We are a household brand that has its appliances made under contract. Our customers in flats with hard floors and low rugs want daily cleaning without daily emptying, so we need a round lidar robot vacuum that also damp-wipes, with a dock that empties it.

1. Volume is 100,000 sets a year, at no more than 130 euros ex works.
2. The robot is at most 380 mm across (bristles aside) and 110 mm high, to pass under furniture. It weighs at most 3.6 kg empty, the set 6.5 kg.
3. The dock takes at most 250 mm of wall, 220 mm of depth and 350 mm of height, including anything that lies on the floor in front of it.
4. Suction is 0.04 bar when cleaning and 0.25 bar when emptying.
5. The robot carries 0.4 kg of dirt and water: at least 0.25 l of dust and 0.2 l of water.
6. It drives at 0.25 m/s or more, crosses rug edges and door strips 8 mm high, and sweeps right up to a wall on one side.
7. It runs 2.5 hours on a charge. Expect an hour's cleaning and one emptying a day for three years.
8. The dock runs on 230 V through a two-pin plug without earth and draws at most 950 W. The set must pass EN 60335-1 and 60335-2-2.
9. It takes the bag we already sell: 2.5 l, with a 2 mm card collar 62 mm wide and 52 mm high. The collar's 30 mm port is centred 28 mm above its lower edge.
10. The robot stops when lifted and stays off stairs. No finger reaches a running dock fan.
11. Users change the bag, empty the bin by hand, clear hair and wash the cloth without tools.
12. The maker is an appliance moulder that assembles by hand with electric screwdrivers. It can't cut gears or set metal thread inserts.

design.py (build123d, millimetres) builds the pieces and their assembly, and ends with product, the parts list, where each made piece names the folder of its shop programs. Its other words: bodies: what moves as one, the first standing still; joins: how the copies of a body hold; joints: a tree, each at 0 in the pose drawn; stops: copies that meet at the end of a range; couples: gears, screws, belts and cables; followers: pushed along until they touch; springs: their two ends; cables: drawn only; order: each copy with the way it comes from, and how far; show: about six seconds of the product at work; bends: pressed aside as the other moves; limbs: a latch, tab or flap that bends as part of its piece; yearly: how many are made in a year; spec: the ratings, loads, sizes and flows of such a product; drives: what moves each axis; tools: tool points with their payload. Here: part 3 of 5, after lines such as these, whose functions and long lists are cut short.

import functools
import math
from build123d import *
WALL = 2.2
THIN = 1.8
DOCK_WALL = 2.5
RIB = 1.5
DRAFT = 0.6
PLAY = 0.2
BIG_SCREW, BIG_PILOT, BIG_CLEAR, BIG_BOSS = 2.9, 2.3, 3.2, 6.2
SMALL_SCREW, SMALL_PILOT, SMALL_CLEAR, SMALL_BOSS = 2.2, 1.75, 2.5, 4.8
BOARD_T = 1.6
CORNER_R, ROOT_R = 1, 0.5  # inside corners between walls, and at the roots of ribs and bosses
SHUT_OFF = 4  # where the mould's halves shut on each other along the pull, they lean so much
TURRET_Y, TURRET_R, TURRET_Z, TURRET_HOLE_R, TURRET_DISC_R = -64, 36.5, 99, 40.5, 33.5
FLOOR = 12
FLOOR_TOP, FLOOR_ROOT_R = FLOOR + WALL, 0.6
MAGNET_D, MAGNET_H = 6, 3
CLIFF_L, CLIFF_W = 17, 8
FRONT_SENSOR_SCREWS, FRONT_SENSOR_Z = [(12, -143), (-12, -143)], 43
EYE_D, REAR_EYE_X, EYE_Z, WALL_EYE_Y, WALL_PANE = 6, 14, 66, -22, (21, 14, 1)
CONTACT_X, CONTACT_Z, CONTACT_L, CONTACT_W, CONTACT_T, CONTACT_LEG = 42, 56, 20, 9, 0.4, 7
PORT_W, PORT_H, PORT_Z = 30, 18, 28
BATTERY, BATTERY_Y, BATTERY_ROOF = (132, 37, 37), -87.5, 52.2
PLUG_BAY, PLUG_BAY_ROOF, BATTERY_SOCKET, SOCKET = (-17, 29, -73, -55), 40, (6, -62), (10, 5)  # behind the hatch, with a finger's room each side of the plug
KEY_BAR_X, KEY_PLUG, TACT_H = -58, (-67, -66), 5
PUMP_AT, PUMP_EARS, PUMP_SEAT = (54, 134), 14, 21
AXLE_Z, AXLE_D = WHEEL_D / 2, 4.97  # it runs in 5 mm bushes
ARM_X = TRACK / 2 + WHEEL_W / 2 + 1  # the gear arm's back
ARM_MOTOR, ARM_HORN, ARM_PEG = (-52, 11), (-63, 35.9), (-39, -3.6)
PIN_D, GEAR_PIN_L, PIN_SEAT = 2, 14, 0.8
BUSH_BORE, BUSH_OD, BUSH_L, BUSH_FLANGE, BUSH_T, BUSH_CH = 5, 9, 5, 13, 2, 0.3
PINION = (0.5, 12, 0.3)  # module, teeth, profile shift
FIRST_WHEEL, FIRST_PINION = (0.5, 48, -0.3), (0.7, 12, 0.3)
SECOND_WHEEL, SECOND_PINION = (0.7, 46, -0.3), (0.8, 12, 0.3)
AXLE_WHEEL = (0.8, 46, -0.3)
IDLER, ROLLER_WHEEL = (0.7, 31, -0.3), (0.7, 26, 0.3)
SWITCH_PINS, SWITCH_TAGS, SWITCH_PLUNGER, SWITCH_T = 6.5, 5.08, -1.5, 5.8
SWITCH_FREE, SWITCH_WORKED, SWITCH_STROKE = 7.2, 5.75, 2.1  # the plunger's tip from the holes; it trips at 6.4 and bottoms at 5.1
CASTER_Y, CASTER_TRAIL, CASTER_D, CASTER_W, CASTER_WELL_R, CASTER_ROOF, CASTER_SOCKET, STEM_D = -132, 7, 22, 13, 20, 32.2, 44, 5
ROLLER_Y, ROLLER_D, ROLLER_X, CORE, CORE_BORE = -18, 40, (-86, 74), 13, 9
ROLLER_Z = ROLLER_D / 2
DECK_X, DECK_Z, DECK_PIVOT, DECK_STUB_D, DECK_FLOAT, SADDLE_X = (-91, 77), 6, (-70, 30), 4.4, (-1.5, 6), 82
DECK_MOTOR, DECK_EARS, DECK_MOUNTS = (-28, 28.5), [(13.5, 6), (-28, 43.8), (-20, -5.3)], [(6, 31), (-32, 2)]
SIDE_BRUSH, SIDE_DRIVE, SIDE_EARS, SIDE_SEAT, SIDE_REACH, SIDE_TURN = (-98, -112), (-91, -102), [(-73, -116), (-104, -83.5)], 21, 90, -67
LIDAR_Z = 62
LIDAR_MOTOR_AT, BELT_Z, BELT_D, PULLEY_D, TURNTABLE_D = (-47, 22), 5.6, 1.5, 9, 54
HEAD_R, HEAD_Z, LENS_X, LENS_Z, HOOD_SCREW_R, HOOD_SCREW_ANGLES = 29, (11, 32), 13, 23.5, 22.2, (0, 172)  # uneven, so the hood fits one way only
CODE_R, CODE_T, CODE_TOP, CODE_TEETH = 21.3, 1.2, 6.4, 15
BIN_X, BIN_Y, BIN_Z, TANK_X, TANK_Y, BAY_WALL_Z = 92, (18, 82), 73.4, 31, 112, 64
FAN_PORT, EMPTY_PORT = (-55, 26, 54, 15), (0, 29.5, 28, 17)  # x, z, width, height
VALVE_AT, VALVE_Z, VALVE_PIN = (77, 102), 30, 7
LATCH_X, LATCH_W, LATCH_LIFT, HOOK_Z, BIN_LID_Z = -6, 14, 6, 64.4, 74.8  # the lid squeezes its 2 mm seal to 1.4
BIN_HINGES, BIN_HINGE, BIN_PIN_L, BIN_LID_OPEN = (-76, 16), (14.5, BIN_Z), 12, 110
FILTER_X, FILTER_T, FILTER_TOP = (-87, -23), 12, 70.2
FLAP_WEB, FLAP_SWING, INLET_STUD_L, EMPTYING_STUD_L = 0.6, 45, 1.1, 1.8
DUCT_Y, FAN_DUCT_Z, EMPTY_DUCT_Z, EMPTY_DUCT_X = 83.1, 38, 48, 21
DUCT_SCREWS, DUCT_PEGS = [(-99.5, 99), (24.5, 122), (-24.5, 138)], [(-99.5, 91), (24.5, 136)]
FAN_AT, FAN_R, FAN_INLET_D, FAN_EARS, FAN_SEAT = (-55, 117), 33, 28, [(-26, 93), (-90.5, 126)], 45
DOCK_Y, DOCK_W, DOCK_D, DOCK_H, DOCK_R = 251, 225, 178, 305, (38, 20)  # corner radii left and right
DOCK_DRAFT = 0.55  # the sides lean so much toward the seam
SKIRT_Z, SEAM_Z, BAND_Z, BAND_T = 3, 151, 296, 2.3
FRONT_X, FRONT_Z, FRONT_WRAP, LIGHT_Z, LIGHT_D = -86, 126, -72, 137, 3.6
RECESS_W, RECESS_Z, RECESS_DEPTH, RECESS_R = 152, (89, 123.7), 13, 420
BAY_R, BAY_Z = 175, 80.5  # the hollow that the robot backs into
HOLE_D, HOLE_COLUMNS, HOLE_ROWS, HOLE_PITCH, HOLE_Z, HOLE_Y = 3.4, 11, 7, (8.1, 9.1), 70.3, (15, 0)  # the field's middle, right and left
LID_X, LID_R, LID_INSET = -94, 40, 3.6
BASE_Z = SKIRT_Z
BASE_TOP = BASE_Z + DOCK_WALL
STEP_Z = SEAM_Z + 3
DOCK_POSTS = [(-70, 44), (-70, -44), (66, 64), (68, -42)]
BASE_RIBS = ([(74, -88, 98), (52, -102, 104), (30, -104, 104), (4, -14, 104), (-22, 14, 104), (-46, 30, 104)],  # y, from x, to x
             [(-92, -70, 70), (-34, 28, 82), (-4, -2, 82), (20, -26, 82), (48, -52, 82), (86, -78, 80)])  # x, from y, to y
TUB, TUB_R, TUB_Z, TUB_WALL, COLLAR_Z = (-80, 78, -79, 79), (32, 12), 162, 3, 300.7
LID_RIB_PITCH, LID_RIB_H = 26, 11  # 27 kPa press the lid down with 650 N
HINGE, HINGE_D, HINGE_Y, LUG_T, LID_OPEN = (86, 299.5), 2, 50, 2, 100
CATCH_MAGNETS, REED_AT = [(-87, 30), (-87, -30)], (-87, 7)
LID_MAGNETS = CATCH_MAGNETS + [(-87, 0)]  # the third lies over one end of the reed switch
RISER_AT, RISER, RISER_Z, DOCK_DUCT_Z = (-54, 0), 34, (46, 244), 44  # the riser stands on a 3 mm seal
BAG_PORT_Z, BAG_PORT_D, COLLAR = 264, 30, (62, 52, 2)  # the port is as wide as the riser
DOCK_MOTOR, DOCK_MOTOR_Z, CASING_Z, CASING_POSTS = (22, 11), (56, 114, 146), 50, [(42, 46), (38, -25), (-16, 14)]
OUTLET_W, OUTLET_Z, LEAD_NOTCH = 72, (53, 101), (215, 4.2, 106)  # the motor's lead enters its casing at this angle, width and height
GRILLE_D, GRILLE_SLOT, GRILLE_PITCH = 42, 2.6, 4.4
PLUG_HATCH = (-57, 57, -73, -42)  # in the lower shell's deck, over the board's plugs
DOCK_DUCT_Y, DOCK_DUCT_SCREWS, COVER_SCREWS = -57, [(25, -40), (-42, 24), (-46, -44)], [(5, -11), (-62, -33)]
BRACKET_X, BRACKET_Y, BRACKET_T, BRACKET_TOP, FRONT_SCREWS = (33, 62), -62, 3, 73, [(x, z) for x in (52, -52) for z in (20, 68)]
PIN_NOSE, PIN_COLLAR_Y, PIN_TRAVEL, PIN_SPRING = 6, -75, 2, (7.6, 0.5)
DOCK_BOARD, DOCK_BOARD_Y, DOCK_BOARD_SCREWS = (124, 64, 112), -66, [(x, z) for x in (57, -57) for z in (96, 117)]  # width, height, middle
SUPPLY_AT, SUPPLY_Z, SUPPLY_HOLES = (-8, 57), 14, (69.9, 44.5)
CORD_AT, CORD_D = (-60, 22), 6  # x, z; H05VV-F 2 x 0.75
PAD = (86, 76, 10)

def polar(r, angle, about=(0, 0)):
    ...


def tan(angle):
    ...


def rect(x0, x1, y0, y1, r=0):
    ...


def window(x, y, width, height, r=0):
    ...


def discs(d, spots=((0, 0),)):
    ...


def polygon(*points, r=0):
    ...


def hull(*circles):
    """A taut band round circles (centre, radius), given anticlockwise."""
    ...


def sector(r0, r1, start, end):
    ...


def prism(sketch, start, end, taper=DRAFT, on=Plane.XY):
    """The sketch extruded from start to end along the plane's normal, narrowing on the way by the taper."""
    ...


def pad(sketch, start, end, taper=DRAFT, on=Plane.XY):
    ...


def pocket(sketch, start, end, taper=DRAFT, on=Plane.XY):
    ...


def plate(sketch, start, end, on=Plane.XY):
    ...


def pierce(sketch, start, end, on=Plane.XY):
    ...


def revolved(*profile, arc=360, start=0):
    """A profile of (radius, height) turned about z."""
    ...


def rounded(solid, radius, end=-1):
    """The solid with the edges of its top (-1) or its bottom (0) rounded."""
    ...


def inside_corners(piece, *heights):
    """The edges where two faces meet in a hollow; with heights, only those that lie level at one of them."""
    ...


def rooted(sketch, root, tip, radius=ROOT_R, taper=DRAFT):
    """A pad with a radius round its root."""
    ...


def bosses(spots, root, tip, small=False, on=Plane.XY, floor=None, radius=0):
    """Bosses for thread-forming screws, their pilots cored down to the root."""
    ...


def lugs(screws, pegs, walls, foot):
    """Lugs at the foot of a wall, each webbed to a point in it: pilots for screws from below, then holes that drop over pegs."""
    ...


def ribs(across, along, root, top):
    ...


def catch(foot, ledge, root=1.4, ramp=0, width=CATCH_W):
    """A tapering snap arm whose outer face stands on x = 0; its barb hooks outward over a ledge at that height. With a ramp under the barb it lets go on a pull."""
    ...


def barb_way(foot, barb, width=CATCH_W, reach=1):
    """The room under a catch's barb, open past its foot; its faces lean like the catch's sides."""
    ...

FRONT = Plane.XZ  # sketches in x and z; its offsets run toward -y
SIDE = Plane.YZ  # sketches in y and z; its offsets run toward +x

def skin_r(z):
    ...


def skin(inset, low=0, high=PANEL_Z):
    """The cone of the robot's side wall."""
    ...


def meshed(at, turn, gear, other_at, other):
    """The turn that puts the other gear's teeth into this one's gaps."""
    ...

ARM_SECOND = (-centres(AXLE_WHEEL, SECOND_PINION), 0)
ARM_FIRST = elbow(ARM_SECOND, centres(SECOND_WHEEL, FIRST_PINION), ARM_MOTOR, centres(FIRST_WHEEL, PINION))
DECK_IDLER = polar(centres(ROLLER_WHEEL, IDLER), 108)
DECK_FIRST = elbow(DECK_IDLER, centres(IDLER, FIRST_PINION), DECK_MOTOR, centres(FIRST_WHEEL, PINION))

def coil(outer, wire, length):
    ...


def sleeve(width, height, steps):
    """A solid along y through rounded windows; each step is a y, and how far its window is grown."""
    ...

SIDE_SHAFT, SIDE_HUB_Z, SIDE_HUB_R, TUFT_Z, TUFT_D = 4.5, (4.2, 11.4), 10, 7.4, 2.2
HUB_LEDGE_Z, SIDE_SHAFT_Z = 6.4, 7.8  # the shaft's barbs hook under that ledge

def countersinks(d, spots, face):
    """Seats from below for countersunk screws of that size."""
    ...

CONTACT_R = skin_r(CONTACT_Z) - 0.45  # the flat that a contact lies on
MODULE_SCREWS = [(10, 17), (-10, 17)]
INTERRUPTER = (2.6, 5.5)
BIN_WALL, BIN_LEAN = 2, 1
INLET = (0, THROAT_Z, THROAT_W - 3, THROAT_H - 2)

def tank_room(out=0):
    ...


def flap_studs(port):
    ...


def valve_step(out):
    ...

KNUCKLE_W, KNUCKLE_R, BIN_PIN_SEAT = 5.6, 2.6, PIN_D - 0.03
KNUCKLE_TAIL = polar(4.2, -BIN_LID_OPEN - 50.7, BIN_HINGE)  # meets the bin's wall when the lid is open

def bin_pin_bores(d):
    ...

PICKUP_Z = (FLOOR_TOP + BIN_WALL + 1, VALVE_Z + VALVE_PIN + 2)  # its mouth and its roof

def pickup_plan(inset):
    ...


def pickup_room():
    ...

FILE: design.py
def make_tank_pickup():  # cemented over the valve and down the side of its step, so that the pump draws from the tank's floor
    with BuildPart() as hood:
        add(rounded(prism(pickup_plan(0), PICKUP_Z[0], PICKUP_Z[1] + 1.2), 1.8))
        add([pickup_room(), valve_step(BIN_WALL)], mode=Mode.SUBTRACT)
    return hood.part


FILL_AT, FILL_D = (61, 48), 20


def bin_lid_outline(inset=0):
    return rect(inset - BIN_X, TANK_X + 1 - inset, BIN_Y[0] + inset, BIN_Y[1] - inset, 5 - inset)


LATCH = Location((LATCH_X, BIN_Y[1] + 1, 0)) * Rot(0, 0, -90) * Rot(180, 0, 0)  # it hangs from the lid, its barb toward the bin
LATCH_TAB = (LATCH_W / 2 - 0.3, BIN_Y[1] + 2.4, HOOK_Z - 2.65)  # half its width, its root and its underside


def latch_slot():
    return LATCH * barb_way(-BIN_LID_Z, -HOOK_Z + 0.05, LATCH_W)


def latch_taper(front, rear):
    """The latch's width, a little less, from the lid down to its tab."""
    half, _, low = LATCH_TAB
    return prism(rect(LATCH_X - half, LATCH_X + half, front, rear), BIN_LID_Z, low, SHUT_OFF)


def make_bin_lid():
    top = BIN_LID_Z + THIN
    with BuildPart() as lid:
        plate(bin_lid_outline() + window(LATCH_X, BIN_Y[1], LATCH_W + 5, 4.8), BIN_LID_Z, top)
        add(latch_slot(), mode=Mode.SUBTRACT)
        add(LATCH * catch(-BIN_LID_Z, -HOOK_Z + 0.05, width=LATCH_W))
        (half, back, low), high = LATCH_TAB, HOOK_Z - 1.2
        tab = polygon((back - 0.6, low), (back + 4.8, low), (back + 4.8, high), (back + 0.15, high), (back, BIN_LID_Z), (back - 0.6, BIN_LID_Z))
        add(prism(tab, LATCH_X - half, LATCH_X + half, 0, SIDE) & latch_taper(back - 3, back + 9))  # a thumb lifts the latch by this
        y, z = BIN_HINGE
        knuckle = hull((BIN_HINGE, KNUCKLE_R), (KNUCKLE_TAIL, 0.9)) + rect(y, BIN_Y[0] + 1, BIN_LID_Z, top)
        for x in BIN_HINGES:
            plate(knuckle, x - KNUCKLE_W / 2, x + KNUCKLE_W / 2, SIDE)
        add(bin_pin_bores(PIN_D + PLAY), mode=Mode.SUBTRACT)
        for y in (37, 63):  # finger and thumb lift the bin by these
            add(rounded(rooted(window(4, y, 25, 17, 6.5), BIN_LID_Z, top - 11.5, CORNER_R), CORNER_R + RIB, 0))
            add(rounded(prism(window(4, y, 22, 14, 5), top, top - 10), CORNER_R, 0), mode=Mode.SUBTRACT)
        add(rooted(window(sum(FILTER_X) / 2, BIN_Y[1] - BIN_WALL - FILTER_T / 2, 50, RIB), BIN_LID_Z, FILTER_TOP + 0.1))  # holds the filter down
    return lid.part


def make_bin_lid_seal():
    with BuildPart() as seal:
        plate(bin_lid_outline() - bin_lid_outline(3.4), 0, 2)
    return seal.part


def make_tank_lid():
    with BuildPart() as lid:
        plate(rect(TANK_X + 1.2, BIN_X, BIN_Y[0], TANK_Y, 5), BIN_Z, BIN_Z + THIN)
        pad(tank_room() - tank_room(-1.5), BIN_Z, BIN_Z - 2, BIN_LEAN)
        pierce(discs(FILL_D, [FILL_AT]), BIN_Z, BIN_Z + THIN)
    return lid.part


def make_tank_plug():
    with BuildPart() as plug:
        plate(hull(((0, 0), FILL_D / 2 + 2.5), ((0, 17), 4)), 0, 1.8)
        plate(discs(FILL_D + 0.5) - discs(FILL_D - 4), 0, -4)
        pierce(discs(1), 0, 1.8)  # lets air in as the tank empties
    return plug.part


def flap(port, stud_length):
    """A silicone flap that hangs over a port from two studs, on a thin web; it lies on z = 0."""
    x, z, width, height = port
    top, studs = z + height / 2, flap_studs(port)
    end = studs[0][1] + 2.3
    with BuildPart() as leaf:
        plate(rect(x - width / 2 - 2, x + width / 2 + 2, z - height / 2 - 2, end, 1.5), 0, FLAP_WEB)
        plate(rect(x - width / 2 - 2, x + width / 2 + 2, z - height / 2 - 2, top + 0.8, 1.5) + rect(x - width / 2 - 2, x + width / 2 + 2, top + 2.4, end, 1.5), FLAP_WEB, 1.4)
        plate(discs(2.7, studs), 0, -stud_length)
        pad(discs(3.6, studs), -stud_length, -stud_length - 0.9, 20)
    return leaf.part


def make_inlet_flap():
    return flap(INLET, INLET_STUD_L)


def make_emptying_flap():
    return flap(EMPTY_PORT, EMPTYING_STUD_L)


def fan_channel(out):
    return rect(-94 - out, -EMPTY_DUCT_X - 0.2 + out, DUCT_Y + 2 - out, 129 + out, 6 + out) + discs(FAN_INLET_D + 8 + 2 * out, [FAN_AT])


def emptying_channel(out):
    ends = skin(2 - out, FLOOR_TOP, 60)  # flush with the rear wall: the dock's mouth seals on the duct itself
    return prism(rect(2 - EMPTY_DUCT_X - out, EMPTY_DUCT_X - 2 + out, DUCT_Y + 2 - out, 180), FLOOR_TOP, EMPTY_DUCT_Z - 2 + out) & ends


def duct_mouths():
    x, z, width, height = EMPTY_PORT
    return window(*FAN_PORT, 3) + rect(x - width / 2 - 3, x + width / 2 + 3, z - height / 2 - 3, z + height / 2 + 7.3, 2)


def make_air_duct():
    with BuildPart() as duct:
        pad(fan_channel(2), FLOOR_TOP, FAN_DUCT_Z)
        add(emptying_channel(2))
        lugs(DUCT_SCREWS, DUCT_PEGS, ((-95, 99), (20, 122), (-20, 138), (-95, 91), (20, 136)), FLOOR_TOP)
        bosses(FAN_EARS, FAN_DUCT_Z, FAN_SEAT, floor=FAN_DUCT_Z - 1.1)
        pocket(fan_channel(0), FLOOR_TOP, FAN_DUCT_Z - 2)
        fillet(inside_corners(duct, FAN_DUCT_Z - 2), CORNER_R)
        with BuildPart(mode=Mode.SUBTRACT) as channel:
            add(emptying_channel(0))
            fillet(channel.edges() - channel.edges().group_by(Axis.Z)[0], CORNER_R)
        pierce(discs(FAN_INLET_D, [FAN_AT]), FAN_DUCT_Z - 2, FAN_DUCT_Z)
        pierce(duct_mouths(), -DUCT_Y + 1, -DUCT_Y - 4, FRONT)
        pierce(window(0, PORT_Z, PORT_W, PORT_H, 4), -160, -180, FRONT)
    return duct.part


def make_bin_gasket():  # as seen from the front
    with BuildPart() as gasket:
        outline = polygon((-86, FLOOR_TOP + 0.4), (EMPTY_DUCT_X, FLOOR_TOP + 0.4), (EMPTY_DUCT_X, EMPTY_DUCT_Z + 0.6), (-EMPTY_DUCT_X, EMPTY_DUCT_Z + 0.6), (-EMPTY_DUCT_X, FAN_DUCT_Z), (-86, FAN_DUCT_Z), r=1)
        plate(outline - duct_mouths(), 0, 3)
    return gasket.part


def make_fan_seal():
    with BuildPart() as seal:
        plate(discs(FAN_INLET_D + 12) - discs(FAN_INLET_D), 0, 3)
    return seal.part


# ======== Dock

ROBOT_AXIS = (0, -DOCK_Y)


def dock_plan(inset):
    return window(0, 0, DOCK_W - 2 * inset, DOCK_D - 2 * inset, tuple(r - inset for r in DOCK_R))


SEAM_INSET = (SEAM_Z - SKIRT_Z) * tan(DOCK_DRAFT)
BAND_INSET = SEAM_INSET - (BAND_Z - SEAM_Z) * tan(DOCK_DRAFT)


def lower_skin(inset, top=SEAM_Z):
    return prism(dock_plan(inset), SKIRT_Z, top, DOCK_DRAFT)


def vent_holes(side):
    middle = (HOLE_Y[side < 0], HOLE_Z)
    with BuildSketch() as holes:
        with Locations(middle):
            for fewer in (0, 1):
                with GridLocations(*HOLE_PITCH, HOLE_COLUMNS - fewer, HOLE_ROWS - fewer):
                    Circle(HOLE_D / 2)
    return holes.sketch


def front_opening(out):
    """What the front panel takes of the lower shell."""
    plan = polygon((FRONT_X - out, -120), (140, -120), (140, FRONT_WRAP + out), (95, FRONT_WRAP + out), (90, -60), (FRONT_X - out, -60))
    return prism(plan, FRONT_Z + out, SKIRT_Z - 1, -DRAFT)


def cord_hole():  # for a strain relief bushing, 11.1 with flats at 10
    return discs(11.1, [CORD_AT]) & window(*CORD_AT, 12, 10)


def riser_outline(out):
    return window(*RISER_AT, RISER + 2 * out, RISER + 2 * out, 3 + out)


def make_lower_shell():
    step = SEAM_INSET + DOCK_WALL + PLAY
    with BuildPart() as shell:
        add(lower_skin(0))
        chamfer(shell.edges().group_by(Axis.Z)[-1], 0.5)
        plate(dock_plan(step), SEAM_Z, STEP_Z)  # locates the upper shell
        add(lower_skin(DOCK_WALL, SEAM_Z - DOCK_WALL), mode=Mode.SUBTRACT)
        pierce(dock_plan(step + DOCK_WALL), SEAM_Z - DOCK_WALL, STEP_Z - DOCK_WALL)
        add(front_opening(PLAY), mode=Mode.SUBTRACT)
        for s in (1, -1):
            pierce(vent_holes(s), s * 105, s * 120, SIDE)
        pierce(discs(LIGHT_D, [(0, LIGHT_Z)]), 80, 100, FRONT)
        pierce(cord_hole(), -80, -100, FRONT)
        pierce(discs(56, [DOCK_MOTOR]) + riser_outline(0.3) + discs(BIG_CLEAR, DOCK_POSTS) + rect(*PLUG_HATCH, 5), STEP_Z - DOCK_WALL, STEP_Z)
    return shell.part


def make_upper_dock_shell():
    with BuildPart() as shell:
        pad(dock_plan(BAND_INSET), BAND_Z, SEAM_Z, DOCK_DRAFT)
        chamfer(shell.edges().group_by(Axis.Z)[0] + shell.edges().group_by(Axis.Z)[-1], 0.5)
        pocket(dock_plan(BAND_INSET + DOCK_WALL), BAND_Z, SEAM_Z, DOCK_DRAFT)
    return shell.part


def bay(out):
    hollow = revolved((0, -5), (BAY_R + out, -5), (BAY_R + out, BAY_Z + out), (BAY_R - 20, BAY_Z + 1 + out), (0, BAY_Z + 1 + out), arc=90, start=45)
    corner = hollow.edges().filter_by(GeomType.CIRCLE).group_by(SortBy.RADIUS)[-1].sort_by(Axis.Z)[-1]
    return Pos(ROBOT_AXIS) * hollow.fillet(CORNER_R + out, [corner])


def recess(out):
    front = DOCK_D / 2
    sides = prism(rect(-RECESS_W / 2 - out, RECESS_W / 2 + out, RECESS_Z[0] - out, RECESS_Z[1] + out), front + 1, front - 20, 1, FRONT)
    return sides & prism(discs(2 * (RECESS_R + out), [(0, RECESS_DEPTH - front - RECESS_R)]), 60, 140, 0)


PIN_GUIDE_Y = PIN_COLLAR_Y - PIN_TRAVEL
CHARGING_PINS = [(s * CONTACT_X, CONTACT_Z) for s in (1, -1)]


def mouth_opening():
    return window(0, PORT_Z, PORT_W + 11, PORT_H + 11, 9)


def make_front_panel():
    with BuildPart() as panel:
        add(lower_skin(0) & front_opening(0))
        add(lower_skin(WALL) - bay(WALL) - recess(WALL), mode=Mode.SUBTRACT)
        for spots, root, tip in ((FRONT_SCREWS, 84.5, -BRACKET_Y), (DOCK_BOARD_SCREWS, 79, -DOCK_BOARD_Y)):
            pad(discs(BIG_BOSS + 0.4, spots), root + 1, tip, on=FRONT)
        pad(discs(PIN_NOSE + 4.4, CHARGING_PINS), 84, -PIN_GUIDE_Y, on=FRONT)
        fillet(inside_corners(panel).filter_by_position(Axis.Z, 0, RECESS_Z[1]), ROOT_R)
        add([bay(0), recess(0)], mode=Mode.SUBTRACT)
        fillet(inside_corners(panel).filter_by_position(Axis.Z, *RECESS_Z).filter_by(GeomType.ELLIPSE), CORNER_R)  # the recess's corners
        pocket(discs(BIG_PILOT, FRONT_SCREWS), -BRACKET_Y, 82, on=FRONT)
        pocket(discs(BIG_PILOT, DOCK_BOARD_SCREWS), -DOCK_BOARD_Y, 76, on=FRONT)
        pocket(discs(PIN_NOSE + 0.25, CHARGING_PINS), -PIN_GUIDE_Y, 90, -DRAFT, FRONT)
        pierce(mouth_opening(), 60, 100, FRONT)
    return panel.part


LIGHT_FRONT = DOCK_D / 2 - (LIGHT_Z - SKIRT_Z) * tan(DOCK_DRAFT)


def make_light_pipe():
    with BuildPart() as pipe:
        plate(discs(LIGHT_D - 0.05), -DOCK_WALL, 0)
        plate(discs(6), -DOCK_WALL - 1.2, -DOCK_WALL)
        pad(discs(LIGHT_D), -DOCK_WALL - 1.2, -LIGHT_FRONT - DOCK_BOARD_Y + 2.5)
    return pipe.part

SUPPLY_SCREWS = [(SUPPLY_AT[0] + a * SUPPLY_HOLES[0] / 2, SUPPLY_AT[1] + b * SUPPLY_HOLES[1] / 2) for a in (1, -1) for b in (1, -1)]


def bracket_back(z):
    return BRACKET_Y + BRACKET_T - (z - BASE_TOP) * tan(DRAFT)


def bracket_fronts():
    holes = prism(discs(BIG_CLEAR, FRONT_SCREWS) + discs(3.8, CHARGING_PINS), -BRACKET_Y, -BRACKET_Y - 3.5, 0, FRONT)
    return holes + prism(rect(-BRACKET_X[1] - 1, BRACKET_X[1] + 1, BASE_TOP, BRACKET_TOP + 1), -BRACKET_Y, 150, 0, FRONT)


def make_dock_base():
    deck = STEP_Z - DOCK_WALL
    with BuildPart() as base:
        plate(dock_plan(DOCK_WALL + 0.3) - discs(2 * (BAY_R + WALL + 0.3), [ROBOT_AXIS]), BASE_Z, BASE_TOP)
        ribs(*BASE_RIBS, BASE_TOP, BASE_TOP + 4.5)
        add(rooted(discs(19.4, DOCK_POSTS), BASE_TOP, deck, CORNER_R, DOCK_DRAFT))
        add(rooted(discs(10, CASING_POSTS), BASE_TOP, CASING_Z, CORNER_R))
        bosses(SUPPLY_SCREWS, BASE_TOP, SUPPLY_Z, floor=BASE_TOP - 1, radius=ROOT_R)
        for s in (1, -1):  # brackets for the front panel, flat toward it
            add(rooted(rect(s * BRACKET_X[0], s * BRACKET_X[1], BRACKET_Y - 3, BRACKET_Y + BRACKET_T), BASE_TOP, BRACKET_TOP))
            pad(rect(s * (BRACKET_X[1] - 2.6), s * BRACKET_X[1], BRACKET_Y, BRACKET_Y + 7), BASE_TOP, BRACKET_TOP - 12)
        add(bracket_fronts(), mode=Mode.SUBTRACT)
        pocket(discs(15.2, DOCK_POSTS), BASE_Z, deck - WALL, DOCK_DRAFT)
        pierce(discs(BIG_CLEAR, DOCK_POSTS), deck - WALL, deck)
        pocket(discs(6.2, CASING_POSTS), BASE_Z, CASING_Z - 9)
        pocket(discs(BIG_PILOT, CASING_POSTS), CASING_Z, CASING_Z - 9)
        pierce(discs(BIG_CLEAR, DOCK_DUCT_SCREWS) + dock_channel(-2.5), BASE_Z, BASE_TOP)  # a blockage is cleared through this
        pierce(dock_channel(1.4), BASE_Z, BASE_Z + 1)  # the cover's gasket
        pad(discs(BIG_BOSS + 0.2, COVER_SCREWS), BASE_TOP, BASE_TOP + 7)
        pocket(discs(BIG_PILOT, COVER_SCREWS), BASE_Z, BASE_TOP + 7)
    return base.part


def dock_channel(out):
    x, y = RISER_AT
    half, wide = RISER / 2 - 1.5 + out, PORT_W / 2 + 3 + out
    return polygon((-wide, DOCK_DUCT_Y + 2 - out), (wide, DOCK_DUCT_Y + 2 - out), (wide, -36 + out * 0.6), (x + half, y + half), (x - half, y + half), (x - half, y - half), r=3 + out)


def make_duct_cover():
    with BuildPart() as cover:
        plate(dock_channel(3) + [hull((spot, 4.5), (root, 9)) for spot, root in zip(COVER_SCREWS, ((-5, -22), (-54, -19)))], BASE_Z - THIN, BASE_Z)
        pierce(discs(BIG_CLEAR, COVER_SCREWS), BASE_Z - THIN, BASE_Z)
        countersinks(BIG_SCREW, COVER_SCREWS, BASE_Z - THIN)
    return cover.part


def make_cover_gasket():  # squeezed from 1.5 to 1
    with BuildPart() as gasket:
        plate(dock_channel(1.2) - dock_channel(-2.3), 0, 1.5)
    return gasket.part


def make_dock_duct():
    roof = DOCK_DUCT_Z
    with BuildPart() as duct:
        pad(dock_channel(2) + riser_outline(2.7), BASE_TOP, roof)
        pad(riser_outline(2.2), roof, roof + 8)
        lugs(DOCK_DUCT_SCREWS, [], ((19, -40), (-42, 18), (-42, -38)), BASE_TOP)
        add(rounded(prism(dock_channel(0) + riser_outline(0.4), BASE_TOP, roof - 2), CORNER_R), mode=Mode.SUBTRACT)
        pocket(riser_outline(0.4), roof + 8, roof)
        pierce(riser_outline(-2), roof - 2, roof)
        pierce(window(0, PORT_Z, PORT_W + 3, PORT_H + 3, 4), -DOCK_DUCT_Y + 1, -DOCK_DUCT_Y - 3, FRONT)
    return duct.part


MOUTH_Y = round(skin_r(PORT_Z) + 3.4, 1)  # where the rigid tube ends
MOUTH, MOUTH_L = (PORT_W + 3, PORT_H + 3), DOCK_Y + DOCK_DUCT_Y - MOUTH_Y
BOOT_L, BOOT_LIP = 6, [(1.2, -1.4), (5.2, 2.3)]


def make_mouth_tube():  # from its mouth along z; it bears the suction
    width, height = MOUTH
    section = lambda out: window(0, 0, width + 2 * out, height + 2 * out, 4 + out)
    with BuildPart() as tube:
        plate(section(1.6), MOUTH_L - 1.4, MOUTH_L + 0.1)
        pad(section(0.15), MOUTH_L - 1.4, 0)
        plate(section(-0.03), MOUTH_L + 0.1, MOUTH_L + 2.6)
        pocket(section(-1.6), MOUTH_L + 2.6, 0)
    return tube.part


def boot_bores():
    return sleeve(*MOUTH, [(-BOOT_L, 0), (0, -0.05)]), sleeve(*MOUTH, [(0, BOOT_LIP[0][1]), *BOOT_LIP])


def make_dock_mouth():  # a short boot on the tube; suction presses its flared lip onto the robot
    with BuildPart() as mouth:
        add(sleeve(*MOUTH, [(-BOOT_L, 1.6), (0.9, 1.6), (1.2, 0.2), (BOOT_LIP[1][0], BOOT_LIP[1][1] + 1)]))
        add(boot_bores(), mode=Mode.SUBTRACT)
        add(Pos(0, MOUTH_Y, -PORT_Z) * skin(0.5), mode=Mode.SUBTRACT)  # the lip follows the robot's back and is pressed in a little
    return mouth.part


def make_riser():
    with BuildPart() as riser:
        plate(window(0, 0, RISER, RISER, 3) - window(0, 0, RISER - 4, RISER - 4, 1), *RISER_Z)
    return riser.part


def make_riser_seal():
    with BuildPart() as seal:
        plate(riser_outline(0.2) - window(*RISER_AT, RISER - 6, RISER - 6, 1), 0, 3)
    return seal.part


GUIDE_Z = (RISER_Z[1] - 10, BAG_PORT_Z + 22)
GUIDE_X = RISER_AT[0] + RISER / 2 + 2.3  # the face that carries the seal
COLLAR_X = GUIDE_X + 1  # it squeezes the 2 mm seal to 1.3
RAIL_X = COLLAR_X + COLLAR[2] + 0.05


def make_bag_guide():
    (low, high), half = GUIDE_Z, COLLAR[0] / 2 + 0.3
    with BuildPart() as guide:
        pad(riser_outline(2.3), low, high)
        plate(rect(GUIDE_X - 2.4, RAIL_X + 2.2, -half - 2, half + 2), low, low + 2)
        pad(rect(GUIDE_X - 2.4, GUIDE_X, -half - 2, half + 2), low, high)
        for s in (1, -1):
            pad(rect(GUIDE_X - 1, RAIL_X + 2.2, s * half, s * (half + 2)) + rect(RAIL_X, RAIL_X + 2.2, s * (half - 4), s * (half + 1)), low, high - 12)
        pocket(riser_outline(0.12), low, RISER_Z[1])
        add(rounded(prism(riser_outline(-0.6), RISER_Z[1], high - 2), CORNER_R), mode=Mode.SUBTRACT)
        pierce(discs(BAG_PORT_D, [(0, BAG_PORT_Z)]), GUIDE_X - 4, GUIDE_X + 1, SIDE)
    return guide.part


def make_collar_seal():
    with BuildPart() as seal:
        plate(discs(BAG_PORT_D + 10) - discs(BAG_PORT_D), 0, 2)
    return seal.part


def make_beam_baffle():  # stands between the two homing emitters, so that each lights one side
    with BuildPart() as baffle:
        plate(window(0, 0, 7.4, 12), 0, 2)
    return baffle.part


def tub_outline(out):
    x0, x1, y0, y1 = TUB
    return rect(x0 - out, x1 + out, y0 - out, y1 + out, tuple(r + out for r in TUB_R))


DECK_TOP = BAND_Z + WALL
FILTER_D, FILTER_H = 70, 8
DECK_EDGE_X, LID_STOP_X = HINGE[0] + 0.5, HINGE[0] - 1.3
CATCH_Z = DOCK_H - WALL - 2 * MAGNET_H - PLAY


def hinge_bore():
    return prism(discs(HINGE_D + 0.05, [HINGE]), 10 - DOCK_D / 2, -DOCK_D, 0, FRONT)


def hinge_slots(way):
    """Each lug is a cradle that is open upward (way 1) beside a hood that is open downward (-1)."""
    (x, z), start = HINGE, HINGE_Y + LUG_T * (way < 0)
    slot = hull(((x, z), HINGE_D / 2 + 0.02), ((x, z + 6 * way), HINGE_D / 2 + 0.15))
    return [prism(slot, s * start, s * (start + LUG_T), 0, FRONT) for s in (1, -1)]


def make_bag_chamber():
    x, z = HINGE
    with BuildPart() as chamber:
        pad(dock_plan(BAND_INSET), BAND_Z, DOCK_H)
        chamfer(chamber.edges().group_by(Axis.Z)[-1], 0.6)
        with BuildPart(mode=Mode.SUBTRACT) as well:  # the lid lies in it; what it leaves open at the left is the finger recess
            pad(dock_plan(BAND_T), DOCK_H, DECK_TOP)
            fillet(well.edges().group_by(Axis.Z)[0], 4)
        plate(polygon((-DOCK_W / 2 + 2, -3), (-DOCK_W / 2 + 8, 0), (-DOCK_W / 2 + 2, 3)), DECK_TOP, DECK_TOP + 2.6)  # marks where to lift
        plate((dock_plan(DOCK_WALL + 0.35) - dock_plan(DOCK_WALL + 1.85)) & rect(-200, x - 4, -200, 200), BAND_Z, BAND_Z - 3)
        add(rounded(rooted(tub_outline(0), BAND_Z, TUB_Z - TUB_WALL, CORNER_R), 1.5 * TUB_WALL, 0))
        plate(tub_outline(0), DECK_TOP, COLLAR_Z)
        pad(rect(LID_STOP_X - 2, LID_STOP_X, -35, 35), BAND_Z, z - 25)  # the open lid's tail rests here
        ribs([(y, TUB[1] - 1, LID_STOP_X - 1) for y in (-30, 0, 30)], [], BAND_Z, z - 25)
        plate(discs(MAGNET_D + 2.6, CATCH_MAGNETS), CATCH_Z - 1.6, CATCH_Z + MAGNET_H)
        pierce(discs(MAGNET_D + 0.06, CATCH_MAGNETS), CATCH_Z, CATCH_Z + MAGNET_H)
        add(rounded(prism(tub_outline(-TUB_WALL + 0.05), COLLAR_Z, TUB_Z), TUB_WALL / 2, 0), mode=Mode.SUBTRACT)
        pad(discs(BIG_BOSS, DOCK_POSTS), TUB_Z, TUB_Z + 3.3)
        bosses(DOCK_POSTS, TUB_Z - TUB_WALL, STEP_Z, floor=TUB_Z + 1.5)
        pad(riser_outline(2.2), TUB_Z, TUB_Z + 6)  # the riser is cemented in here
        pad(discs(FILTER_D + 3.4, [DOCK_MOTOR]), TUB_Z, TUB_Z + FILTER_H)
        pocket(discs(FILTER_D + 0.2, [DOCK_MOTOR]), TUB_Z + FILTER_H, TUB_Z)
        slots = Sketch() + [window(DOCK_MOTOR[0] + GRILLE_PITCH * k, DOCK_MOTOR[1], GRILLE_SLOT, GRILLE_D) for k in range(-4, 5)]
        pierce((slots & discs(GRILLE_D, [DOCK_MOTOR])) - window(*DOCK_MOTOR, GRILLE_D, 2.4), TUB_Z - TUB_WALL, TUB_Z)  # no finger or test pin reaches the motor
        pocket(riser_outline(0.2), TUB_Z + 6, TUB_Z - TUB_WALL)
        opening = rect(DECK_EDGE_X, 200, -200, 200) + [rect(x - 3.4, 200, s * (HINGE_Y - 10), s * HINGE_Y) for s in (1, -1)]
        pocket(dock_plan(BAND_T) & opening, DOCK_H, BAND_Z)  # the lid's tail and knuckles swing through
        for s in (1, -1):
            plate(hull(((x, z), 2.6), ((x - 1, BAND_Z + 2), 2)), s * HINGE_Y, s * (HINGE_Y + 2 * LUG_T), FRONT)
        add([hinge_bore(), *hinge_slots(1), *hinge_slots(-1)], mode=Mode.SUBTRACT)
    return chamber.part


def lid_outline(inset=0):
    right, half = DOCK_W / 2 - LID_INSET - inset, DOCK_D / 2 - LID_INSET - inset
    return rect(LID_X + inset, right, -half, half, (LID_R - inset, DOCK_R[1] - LID_INSET - inset))


def knuckle_bore():
    return prism(discs(HINGE_D + 0.2, [HINGE]), HINGE_Y + 5, -DOCK_D, 0, FRONT)


def make_dock_lid():
    (x, z), under = HINGE, DOCK_H - WALL
    with BuildPart() as lid:
        plate(lid_outline(), under - 0.8, DOCK_H)
        chamfer(lid.edges().group_by(Axis.Z)[-1], 0.8)
        pierce(lid_outline(1.8), under - 0.8, under)
        for y in (s * (HINGE_Y - inward) for s in (1, -1) for inward in (1.5, 8)):
            plate(hull(((x, z), 2.5), ((x, under - 1), 2.8)), y - 1.2, y + 1.2, FRONT)
        plate(discs(MAGNET_D + 2.6, LID_MAGNETS) - discs(MAGNET_D + 0.06, LID_MAGNETS), under, under - MAGNET_H + 0.6)
        grid = [LID_RIB_PITCH * k for k in range(-2, 3)]
        ribs([(y, -72, 70) for y in grid], [(x, -71, 71) for x in grid], under, under - LID_RIB_H)
        add(knuckle_bore(), mode=Mode.SUBTRACT)
    return lid.part


def make_lid_gasket():
    with BuildPart() as gasket:
        plate(tub_outline(2) - tub_outline(-4), 0, 3)
    return gasket.part


HINGE_ROD = (-HINGE_Y - 5, DOCK_D / 2 - 0.3)


def make_hinge_rod():
    with BuildPart() as rod:
        Cylinder(HINGE_D / 2, HINGE_ROD[1] - HINGE_ROD[0], align=(Align.CENTER, Align.CENTER, Align.MIN))
    return rod.part


def make_fan_filter():
    with BuildPart() as foam:
        plate(discs(FILTER_D), 0, FILTER_H)
    return foam.part


def make_filter_guard():  # its ribs keep the bag off the filter
    with BuildPart() as guard:
        plate(discs(FILTER_D + 7), -3, THIN)
        pierce(discs(FILTER_D + 3.9), -3, 0)
        for k in range(8):
            pierce(sector(9, FILTER_D / 2 - 2, 45 * k + 8, 45 * k + 37), 0, THIN)
            pad(Rot(0, 0, 45 * k) * rect(8, FILTER_D / 2, -0.7, 0.7), THIN, 7)
    return guard.part


CAN_D, MOTOR_D, MOTOR_FOOT_D = 96, 62, 24


OUTLET_X = DOCK_W / 2 - DOCK_WALL - (HOLE_Z - SKIRT_Z) * tan(DOCK_DRAFT) - PAD[2] - DOCK_MOTOR[0] + 0.5  # it presses on the exhaust pad


def outlet_bore():
    low, high = OUTLET_Z
    return prism(rect(2 - OUTLET_W / 2, OUTLET_W / 2 - 2, low + 2, high - 2, 3), OUTLET_X, 30, on=SIDE)


def mount_plan(out):  # its nose keys it in the casing
    return hull(((0, 0), MOTOR_FOOT_D / 2 + 5 + out), ((MOTOR_FOOT_D / 2 + 6, 0), 5 + out))


def lead_notch():
    angle, width, low = LEAD_NOTCH
    return prism(Rot(0, 0, angle) * window(54, 0, 8, width), low, SEAM_Z - 3, -3)


def make_motor_casing():  # about the motor's axis; its duct takes the exhaust out through the right vents, away from the boards
    floor, top = CASING_Z + 2, SEAM_Z - 3
    with BuildPart() as casing:
        pad(discs(110), top, CASING_Z)
        pad(rect(-OUTLET_W / 2 - 0.5, OUTLET_W / 2 + 0.5, OUTLET_Z[0] - 0.5, OUTLET_Z[1] + 0.5, 5), 30, OUTLET_X, on=SIDE)
        pocket(discs(106), top, floor)
        add(outlet_bore(), mode=Mode.SUBTRACT)
        pad(mount_plan(2), floor, floor + 10)
        pocket(mount_plan(0.1), floor + 10, floor)
        add(lead_notch(), mode=Mode.SUBTRACT)
        pierce(discs(BIG_CLEAR, [(x - DOCK_MOTOR[0], y - DOCK_MOTOR[1]) for x, y in CASING_POSTS]), CASING_Z, floor)
    return casing.part


def make_lower_mount():  # its cheeks hold the motor's end bracket against turning
    floor, foot = CASING_Z + 2, DOCK_MOTOR_Z[0]
    with BuildPart() as mount:
        plate(mount_plan(0), floor, foot + 10.5)
        pierce(window(0, 0, 60, MOTOR_FOOT_D), foot + 6, foot + 10.5)
        pierce(discs(MOTOR_FOOT_D), foot, foot + 6)
        pierce(discs(8), floor, foot)
    return mount.part


def make_upper_mount():  # seals the fan's inlet to the chamber's floor
    can, deck, floor = DOCK_MOTOR_Z[2], STEP_Z - DOCK_WALL, TUB_Z - TUB_WALL + 1.5
    with BuildPart() as mount:
        add(revolved((CAN_D / 2, can - 9), (52.9, can - 9), (52.9, can + 2), (36, can + 3), (35, deck), (27.8, deck), (25.5, floor), (22.5, floor), (22.5, can), (CAN_D / 2, can)))
        low = LEAD_NOTCH[2] + LEAD_NOTCH[1]
        add(lead_notch() & revolved((52.2, low), (54.4, low), (54.9, can + 2), (52.2, can + 2)))  # shuts the casing's notch over the lead
    return mount.part


def make_acoustic_pad():
    with BuildPart() as foam:
        plate(window(0, 0, *PAD[:2], 4), 0, PAD[2])
    return foam.part


PIN_NOSE_Y = math.sqrt((CONTACT_R + CONTACT_T) ** 2 - CONTACT_X**2) - DOCK_Y + 0.25
PIN_SHOULDER_Y, PIN_TAIL_Y = BRACKET_Y - PIN_TRAVEL, BRACKET_Y + 7


def make_charging_pin():  # along the dock's y
    with BuildPart() as pin:
        add(revolved(*charging_pin_profile()))
    return pin.part


def charging_pin_profile():
    r = PIN_NOSE / 2
    return [(0, PIN_NOSE_Y), (r - 1.8, PIN_NOSE_Y + 0.2), (r - 0.6, PIN_NOSE_Y + 0.9), (r, PIN_NOSE_Y + 2), (r, PIN_COLLAR_Y), (r + 1.8, PIN_COLLAR_Y), (r + 1.8, PIN_COLLAR_Y + 1.6),
            (r, PIN_COLLAR_Y + 1.6), (r, PIN_SHOULDER_Y), (1.75, PIN_SHOULDER_Y), (1.75, PIN_TAIL_Y), (0, PIN_TAIL_Y)]


PIN_SPRING_Y = (PIN_COLLAR_Y + 1.6, BRACKET_Y)


def make_pin_spring():
    return coil(*PIN_SPRING, PIN_SPRING_Y[1] - PIN_SPRING_Y[0])


# ======== Bought parts, to their catalogue sizes

def pan_screw(d, length, head, high, point):
    with BuildPart() as screw:
        add(revolved((0, -length), (d * 0.1 if point > d / 2 else d / 2 - point, -length), (d / 2, point - length), (d / 2, 0), (head / 2, 0), (head / 2, high * 0.55), (head * 0.32, high), (0, high)))
        pierce(window(0, 0, head * 0.5, d * 0.2) + window(0, 0, d * 0.2, head * 0.5), high * 0.4, high)
    return screw.part


def make_tapping_screw(d, length):
    return pan_screw(d, length, 1.9 * d, 0.83 * d, 0.8 * d)


def make_washer_head_screw():  # 2.9 x 9.5
    with BuildPart() as screw:
        add(make_tapping_screw(BIG_SCREW, 9.5))
        plate(discs(8), 0, 0.7)
    return screw.part


def make_countersunk_screw(d, length):  # the top of its head is z = 0
    with BuildPart() as screw:
        add(revolved((0, -length), (d * 0.1, -length), (d / 2, 0.8 * d - length), (d / 2, -d / 2), (d, 0), (0, 0)))
        pierce(window(0, 0, d, d * 0.2) + window(0, 0, d * 0.2, d), -d * 0.4, 0)
    return screw.part


def make_machine_screw(d, length):
    return pan_screw(d, length, 2 * d, 0.82 * d, 0.12 * d)


def make_dowel(d, length):
    with BuildPart() as pin:
        Cylinder(d / 2, length, align=(Align.CENTER, Align.CENTER, Align.MIN))
        chamfer(pin.edges().filter_by(GeomType.CIRCLE), d / 10)
    return pin.part


def make_ring(bore, outer, length):
    with BuildPart() as ring:
        plate(discs(outer) - discs(bore) if bore else discs(outer), 0, length)
    return ring.part


def make_flanged_bush():  # the flange's underside is z = 0
    with BuildPart() as bush:
        with Locations((0, 0, BUSH_T - BUSH_L)):
            Cylinder(BUSH_OD / 2, BUSH_L, align=(Align.CENTER, Align.CENTER, Align.MIN))
        Cylinder(BUSH_FLANGE / 2, BUSH_T, align=(Align.CENTER, Align.CENTER, Align.MIN))
        Cylinder(BUSH_BORE / 2, 3 * BUSH_L, mode=Mode.SUBTRACT)
        rims = bush.edges().filter_by(GeomType.CIRCLE).group_by(Axis.Z)
        chamfer(rims[0] + rims[-1], BUSH_CH)
    return bush.part


def bearing_rings(bore, outer, width):
    split = bore + 0.32 * (outer - bore)
    return make_ring(bore, split, width), make_ring(split + 0.06, outer, width)


def make_foot():
    with BuildPart() as foot:
        plate(discs(10), 0, -BASE_Z)
    return foot.part


def make_e_clip():  # DIN 6799 4
    with BuildPart() as clip:
        plate(discs(9) - discs(4) - polygon((0, -1.7), (6, -2.8), (6, 2.8), (0, 1.7)), 0, 0.7)
    return clip.part


def make_motor(sizes, encoder=False):
    d, length, shaft, _, boss, boss_h, screws, thread = sizes
    with BuildPart() as motor:
        plate(discs(d), 2.5 - length, 0)
        fillet(motor.edges().group_by(Axis.Z)[-1], 0.9)
        plate(discs(d - 1), -length, 2.5 - length)
        plate(discs(boss), 0, boss_h)
        if encoder:  # Hall sensor board, magnet disc and plug
            plate(discs(d - 4), -length - 1.2, -length)
            plate(discs(13), -length - 4.2, -length - 1.2)
            plate(window(10, 0, 4, 10), -length - 4.6, -length - 1.2)
        else:
            plate(discs(boss) + [window(s * d / 3, 0, 0.5, 2.6) for s in (1, -1)], -length - 2.5, -length)
        pierce(discs(shaft + 0.04), -3.2, boss_h)
        pierce(discs(thread, [(screws, 0), (-screws, 0)]), -4, 0)
    return motor.part


def make_motor_shaft(sizes):
    with BuildPart() as shaft:
        plate(discs(sizes[2]), -3, sizes[3])
        chamfer(shaft.edges().group_by(Axis.Z)[-1], 0.2)
    return shaft.part


def make_switch():  # 12.8 x 6.5 x 5.8; the plunger points to +y
    with BuildPart() as case:
        plate(rect(-6.4, 6.4, -1.5, 5, 0.4) - discs(2, [(s * SWITCH_PINS / 2, 0) for s in (1, -1)]), 0, SWITCH_T)
        plate(Sketch() + [window(x, -3.2, 0.5, 3.6) for x in (-SWITCH_TAGS, 0, SWITCH_TAGS)], 2.3, 3.5)
        pierce(discs(1.7, [(SWITCH_PLUNGER, SWITCH_T / 2)]), -2.2, -6, FRONT)
    return case.part


def make_switch_plunger():
    with BuildPart() as plunger:
        plate(discs(1.6, [(SWITCH_PLUNGER, SWITCH_T / 2)]), -4.4, -SWITCH_FREE, FRONT)
    return plunger.part


def make_tact_switch():
    with BuildPart() as switch:
        plate(window(0, 0, 6, 6), 0, 3.5)
        pierce(discs(3.6), 2, 3.5)
    return switch.part


def make_tact_button():
    with BuildPart() as button:
        plate(discs(3.5), 2.3, TACT_H)
    return button.part


def make_cliff_sensor():  # emitter and receiver look down either side of a divider
    with BuildPart() as sensor:
        plate(window(0, 0, CLIFF_L - PLAY, CLIFF_W - PLAY, 1), FLOOR + 0.2, FLOOR_TOP)
        plate(window(0, 0, CLIFF_L + 1.6, CLIFF_W + 1.6, 1), FLOOR_TOP, FLOOR_TOP + 11)
        pierce(discs(5, [(4, 0), (-4, 0)]), FLOOR, FLOOR + 1.5)
    return sensor.part


def make_front_sensor():
    with BuildPart() as sensor:
        plate(rect(-17, 17, -158, -147, 1.5), FRONT_SENSOR_Z, FRONT_SENSOR_Z + 13)
        plate(rect(-16, 16, -148, -140, 2) - discs(SMALL_CLEAR, FRONT_SENSOR_SCREWS), FRONT_SENSOR_Z, FRONT_SENSOR_Z + 1.6)
        plate(discs(5, [(x, FRONT_SENSOR_Z + 6.5) for x in (-11, 0, 11)]), 158, 159.5, FRONT)
    return sensor.part


def make_infrared_eye():  # its face is z = 0
    with BuildPart() as eye:
        plate(discs(EYE_D - 0.05), -2.6, 0)
        plate(discs(EYE_D + 2), -4.6, -2.6)
    return eye.part


def make_speaker():
    with BuildPart() as speaker:
        add(revolved((12, 0), (14, 0), (14, 1.1), (11.4, 3.1), (6.75, 3.1), (6.75, 5), (0, 5), (0, 1.2), (5, 2), (12, 0.6)))
    return speaker.part


def make_battery():  # eight 18650 cells in shrink sleeve, with their protection board
    length, width, height = BATTERY
    with BuildPart() as pack:
        plate(discs(18.4, [(y * 9.15, height / 2 + z * 9.15) for y in (1, -1) for z in (1, -1)]) + window(0, height / 2, width - 3, height - 3, 7), -length / 2, length / 2, SIDE)
    return pack.part


def make_battery_socket():  # its flange lies on z = 0, and its barbs catch under the panel
    length, width = SOCKET
    with BuildPart() as socket:
        plate(window(0, 0, length, width), -8, 9)
        plate(window(0, 0, length + 4, width), 0, 1.2)
        for s in (1, -1):
            plate(polygon((s * length / 2, -WALL - 0.1), (s * (length / 2 + 0.6), -WALL - 0.1), (s * length / 2, -WALL - 4)), -1.5, 1.5, FRONT)
    return socket.part


def make_battery_plug():
    with BuildPart() as plug:
        plate(window(0, 0, SOCKET[0] - 0.4, SOCKET[1] - 0.6), -16, -8)
    return plug.part


def make_side_drive():
    with BuildPart() as drive:
        plate(hull((SIDE_DRIVE, 17), (SIDE_BRUSH, 7.5)), FLOOR_TOP, 29)
        plate(discs(24.4, [(SIDE_DRIVE[0], SIDE_DRIVE[1] + 3)]), 29, 48)
        plate(Sketch() + [hull((ear, 3.8), (SIDE_DRIVE, 7)) for ear in SIDE_EARS] - discs(BIG_CLEAR, SIDE_EARS), SIDE_SEAT, SIDE_SEAT + 2.5)
        plate(discs(12.6, [SIDE_BRUSH]), FLOOR, FLOOR_TOP)
        pierce(discs(6.45, [SIDE_BRUSH]), FLOOR, 24)
    return drive.part


def make_side_drive_shaft():  # its split end clips into the brush, and lets go on a pull
    ledge = HUB_LEDGE_Z
    with BuildPart() as shaft:
        plate(discs(6.4), SIDE_HUB_Z[1], 23.9)
        plate(window(0, 0, SIDE_SHAFT, SIDE_SHAFT), SIDE_SHAFT_Z, SIDE_HUB_Z[1])
        add(revolved((0, ledge - 1.6), (1.1, ledge - 1.6), (1.55, ledge - 0.7), (1.55, ledge - 0.3), (1.25, ledge), (1.25, SIDE_SHAFT_Z), (0, SIDE_SHAFT_Z)))
        pierce(window(0, 0, 1.2, 8), ledge - 2, SIDE_HUB_Z[1])
    return shaft.part


def make_lidar_belt():  # as fitted, stretched by 8 %
    small, large, reach = PULLEY_D / 2, TURNTABLE_D / 2, math.hypot(*LIDAR_MOTOR_AT)
    with BuildPart() as belt:
        path = hull(((0, 0), large), ((reach, 0), small)).wire()
        with BuildSketch(Plane(path @ 0, z_dir=path % 0)):
            Circle(BELT_D / 2)
        sweep(path=path)
    return belt.part


def make_ranging_module():  # laser, lens and line sensor on their board
    seat = HEAD_Z[0] + 5.5
    with BuildPart() as module:
        plate(rect(-19, 19, -14, 12, 3) + rect(-14, 14, 10, 21, 3) - discs(SMALL_CLEAR, MODULE_SCREWS), seat, seat + 1.6)
        plate(rect(-19, 19, -12, 8, 2), seat + 1.6, LENS_Z + 5.5)
        plate(discs(8, [(LENS_X, LENS_Z)]) + discs(6.5, [(-LENS_X, LENS_Z)]), 12, 20, FRONT)
    return module.part


def make_interrupter():  # its fork straddles the code ring
    with BuildPart() as fork:
        plate(window(0, CODE_R, *INTERRUPTER), CODE_TOP - 2.2, HEAD_Z[0])
        plate(window(0, CODE_R, INTERRUPTER[0] + 4, INTERRUPTER[1]), HEAD_Z[0], HEAD_Z[0] + 1.4)
        pierce(window(0, CODE_R, INTERRUPTER[0], 3), CODE_TOP - 2.2, CODE_TOP + 1.2)
    return fork.part


FAN_Z = FAN_DUCT_Z + 2  # it squeezes its seal


def make_fan_case():
    with BuildPart() as case:
        outlet = lambda inset: rect(-40 - inset, 0, -22 + inset, -2 - inset)
        plate(discs(2 * FAN_R) + outlet(0), 0, 17)
        plate(discs(30), 17, 29)  # motor
        plate(window(0, 0, 36, 32, 4), 29, 30.6)  # its driver board
        for ear in FAN_EARS:
            at = (ear[0] - FAN_AT[0], ear[1] - FAN_AT[1])
            plate(hull((at, 3.8), ((at[0] * 0.7, at[1] * 0.7), 6)) - discs(BIG_CLEAR, [at]), FAN_SEAT - FAN_Z, FAN_SEAT - FAN_Z + 2)
        pierce(discs(2 * FAN_R - 3) + outlet(1.5), 1.5, 15.5)
        pierce(discs(FAN_INLET_D - 2), 0, 1.5)
        pierce(discs(3.04), 15, 27)
    return case.part


def impeller(r, eye, low, high, vanes):
    plate(discs(2 * r), high - 1, high)
    plate(Sketch() + [Rot(0, 0, 360 * k / vanes) * polygon((eye, 0), polar(r - 0.5, 40), polar(r - 0.5, 43), polar(eye, 5)) for k in range(vanes)], low, high - 1)


def make_fan_rotor():
    with BuildPart() as rotor:
        impeller(26, 11, 3, 14.5, 9)
        plate(discs(3), 14.5, 26.9)
    return rotor.part


def make_bin_filter():  # pleats in a frame with a soft rim
    (x0, x1), low, high = FILTER_X, FLOOR_TOP + BIN_WALL, FILTER_TOP
    with BuildPart() as cassette:
        plate(rect(x0, x1, low, high, 2) - rect(x0 + 2, x1 - 2, low + 2, high - 2), 0, FILTER_T, FRONT)
        chamfer([edge for face in cassette.faces().filter_by(Axis.Y) for edge in face.outer_wire().edges()], 0.8)
        folds = [(x0 + 1.5 + (x1 - x0 - 3) * k / 24, -FILTER_T + 1 + 7 * (k % 2)) for k in range(25)]
        plate(polygon(*folds, *[(x, y + 0.9) for x, y in folds[::-1]]), low + 1.5, high - 1.5)
    return cassette.part


def make_pump():
    with BuildPart() as pump:
        plate(discs(20), FLOOR_TOP + 0.5, 50)
        plate(window(0, 0, 2 * PUMP_EARS + 7, 7, 3) - discs(SMALL_CLEAR, [(PUMP_EARS, 0), (-PUMP_EARS, 0)]), PUMP_SEAT, PUMP_SEAT + 1.6)
        plate(discs(3, [(4, 0), (-4, 0)]), 50, 56)
    return pump.part


def make_water_elbow():
    with BuildPart() as coupling:
        plate(discs(8), FLOOR_TOP, VALVE_Z - 4)
        plate(discs(3), VALVE_Z - 4, VALVE_Z + VALVE_PIN)
        chamfer(coupling.edges().group_by(Axis.Z)[-1], 0.5)
        plate(discs(3, [(0, 21)]), -3, -11, FRONT)
        pierce(discs(1.6), 20, 40)
        pierce(discs(1.6, [(0, 21)]), 0, -11, FRONT)
    return coupling.part


def make_tank_valve():  # as the coupling's pin spreads its slit
    with BuildPart() as valve:
        add(revolved((2, -3.3), (5, -3.3), (5, -BIN_WALL), (3.7, -BIN_WALL), (3.7, 0), (4.2, 0.05), (3.3, 1.3), (2.1, 5), (1.4, 5), (1.4, -2)))
    return valve.part


def make_vacuum_motor():  # through-flow: the air leaves round the stator
    foot, can, top = DOCK_MOTOR_Z
    with BuildPart() as motor:
        plate(discs(CAN_D), can, top)
        fillet(motor.edges().group_by(Axis.Z)[-1], 3)
        plate(discs(MOTOR_D), foot + 22, can)
        plate(window(0, 0, MOTOR_D - 2, MOTOR_FOOT_D, 4), foot + 7, foot + 22)
        plate(discs(MOTOR_FOOT_D), foot, foot + 7)
        plate(window(0, 0, 14, 76, 1), foot + 11, foot + 21)  # brush holders
        pierce(discs(CAN_D - 2), can + 12, top - 1)
        pierce(discs(36), top - 1, top)
        pierce(discs(37), foot + 24, can - 2)
        pierce(discs(8.04), foot + 2, can + 12)
        pierce(Sketch() + [sector(34, 44, 90 * k + 10, 90 * k + 80) for k in range(4)], can, can + 12)
    return motor.part


def make_vacuum_rotor():
    foot, can, top = DOCK_MOTOR_Z
    with BuildPart() as rotor:
        plate(discs(8), foot + 2.1, top - 12)
        plate(discs(36), foot + 24.1, can - 2.1)
        plate(discs(84), can + 15, can + 16)
        impeller(42, 16, can + 16, top - 5, 9)
        pierce(discs(33), top - 6, top - 5)
    return rotor.part


BAG_X = (GUIDE_X + 9, TUB[1] - 5)


def make_bag_collar():
    with BuildPart() as collar:
        plate(rect(-COLLAR[0] / 2, COLLAR[0] / 2, GUIDE_Z[0] + 2, GUIDE_Z[0] + 2 + COLLAR[1], 2) - discs(BAG_PORT_D, [(0, BAG_PORT_Z)]), COLLAR_X, COLLAR_X + COLLAR[2], SIDE)
    return collar.part


def make_bag():
    with BuildPart() as bag:
        for inset, mode in ((0, Mode.ADD), (0.8, Mode.SUBTRACT)):
            with BuildPart(mode=mode) as room:
                plate(rect(BAG_X[0] + inset, BAG_X[1] - inset, TUB[2] + 6 + inset, TUB[3] - 6 - inset), TUB_Z + FILTER_H + 7 + inset, DOCK_H - WALL - LID_RIB_H - 1 - inset)
                fillet(room.edges(), 12 - inset)
                plate(discs(BAG_PORT_D + 4 - 2 * inset, [(0, BAG_PORT_Z)]), COLLAR_X + COLLAR[2], BAG_X[0] + 5, SIDE)
    return bag.part


def make_power_supply():  # open frame, 76.2 x 50.8
    with BuildPart() as supply:
        plate(window(0, 0, 76.2, 50.8) - discs(3.2, [(x - SUPPLY_AT[0], y - SUPPLY_AT[1]) for x, y in SUPPLY_SCREWS]), 0, BOARD_T)
        plate(window(7.6, 2, 21, 15) + window(7.6, 2, 15, 28), BOARD_T, 25)  # transformer
        plate(window(-20.5, -10, 10, 12) + discs(8.4, [(23.6, 8.6), (23.6, -8.6)]), BOARD_T, 18.5)
        plate(discs(13, [(-12, 10)]), BOARD_T, 23.5)
        plate(window(-34.5, 0, 6, 12) + window(34.5, 0, 6, 12), BOARD_T, 10)  # plugs
    return supply.part


def make_strain_relief():
    with BuildPart() as bush:
        add(revolved((0, -9), (4.6, -9), (6, -DOCK_WALL - 0.1), (5.5, -DOCK_WALL - 0.1), (5.5, 0), (0, 0)) & prism(window(0, 0, 14, 9.9), -9, 0, 0))
        plate(discs(14.1) & window(0, 0, 15, 12.4), 0, 6)
        pierce(discs(CORD_D), -9, 6)
    return bush.part


def make_mains_plug():  # CEE 7/17
    with BuildPart() as plug:
        plate(discs(36.5, [(0, 18.25)]), 0, 5, SIDE)
        pad(window(0, 18.25, 32, 18, 8), 5, 38, 9, SIDE)
        plate(discs(4.8, [(9.5, 18.25), (-9.5, 18.25)]), 0, -19, SIDE)
    return plug.part


def make_reed_switch():
    with BuildPart() as switch:
        plate(window(0, 0, 5, 18, 1), -4, 0)
    return switch.part


# ======== Where the pieces stand

SIDES = (1, -1)  # left, right
DOCK = Pos(0, DOCK_Y, 0)
ALONG_X, ALONG_Y = Rot(0, 90, 0), Rot(-90, 0, 0)


def over(spots, z, turn=0):
    return [Location((x, y, z), (0, 0, turn)) for x, y in spots]


def under(spots, z):
    return [Location((x, y, z), (180, 0, 0)) for x, y in spots]


def facing(origin, way, across):
    return Location(Plane(origin, x_dir=across, z_dir=way))


def arm_frame(side):
    return facing((side * ARM_X, 0, AXLE_Z), (1, 0, 0), (0, 1, 0))


def on_arms(spots=((0, 0),), w=0, turn=0):
    return [arm_frame(s) * Pos(u, v, s * w) * Rot(0, 0, turn) * Rot(90 - 90 * s, 0, 0) for s in SIDES for u, v in spots]


def in_gear_case(spots=((0, 0),), w=0, turn=0):
    return [facing((DECK_X[1], ROLLER_Y, ROLLER_Z), (1, 0, 0), (0, 1, 0)) * place for place in over(spots, w, turn)]


def in_lidar(spots=((0, 0),), z=0, turn=0):
    return [Pos(0, TURRET_Y, LIDAR_Z) * place for place in over(spots, z, turn)]


def in_dock(spots=((0, 0),), z=0, turn=0):
    return [DOCK * place for place in over(spots, z, turn)]


SECOND_TURN = meshed((0, 0), 0, AXLE_WHEEL, ARM_SECOND, SECOND_PINION)
FIRST_TURN = meshed(ARM_SECOND, SECOND_TURN, SECOND_WHEEL, ARM_FIRST, FIRST_PINION)
PINION_TURN = meshed(ARM_FIRST, FIRST_TURN, FIRST_WHEEL, ARM_MOTOR, PINION)
IDLER_TURN = meshed((0, 0), 0, ROLLER_WHEEL, DECK_IDLER, IDLER)
DECK_FIRST_TURN = meshed(DECK_IDLER, IDLER_TURN, IDLER, DECK_FIRST, FIRST_PINION)

DECK_PINION_TURN = meshed(DECK_FIRST, DECK_FIRST_TURN, FIRST_WHEEL, DECK_MOTOR, PINION)
ROLLER = Pos(0, ROLLER_Y, ROLLER_Z)
CASTER = Pos(0, CASTER_Y, 0)
CASTER_AXLE = (0, CASTER_Y + CASTER_TRAIL, CASTER_D / 2)
SIDE_HUB = Location((*SIDE_BRUSH, 0), (0, 0, SIDE_TURN))
WALL_EYE_X, REAR_EYE_Y = -159.8, 167.1
DOCK_BACK = DOCK_Y + DOCK_D / 2 - (CORD_AT[1] - SKIRT_Z) * tan(DOCK_DRAFT)
PLUG_AT = (-130, 440)


def pad_place(side):
    inside = DOCK_W / 2 - DOCK_WALL - (HOLE_Z - SKIRT_Z) * tan(DOCK_DRAFT)
    return facing((side * inside, DOCK_Y + HOLE_Y[side < 0], HOLE_Z), (-side, 0, -tan(DOCK_DRAFT)), (0, 1, 0))
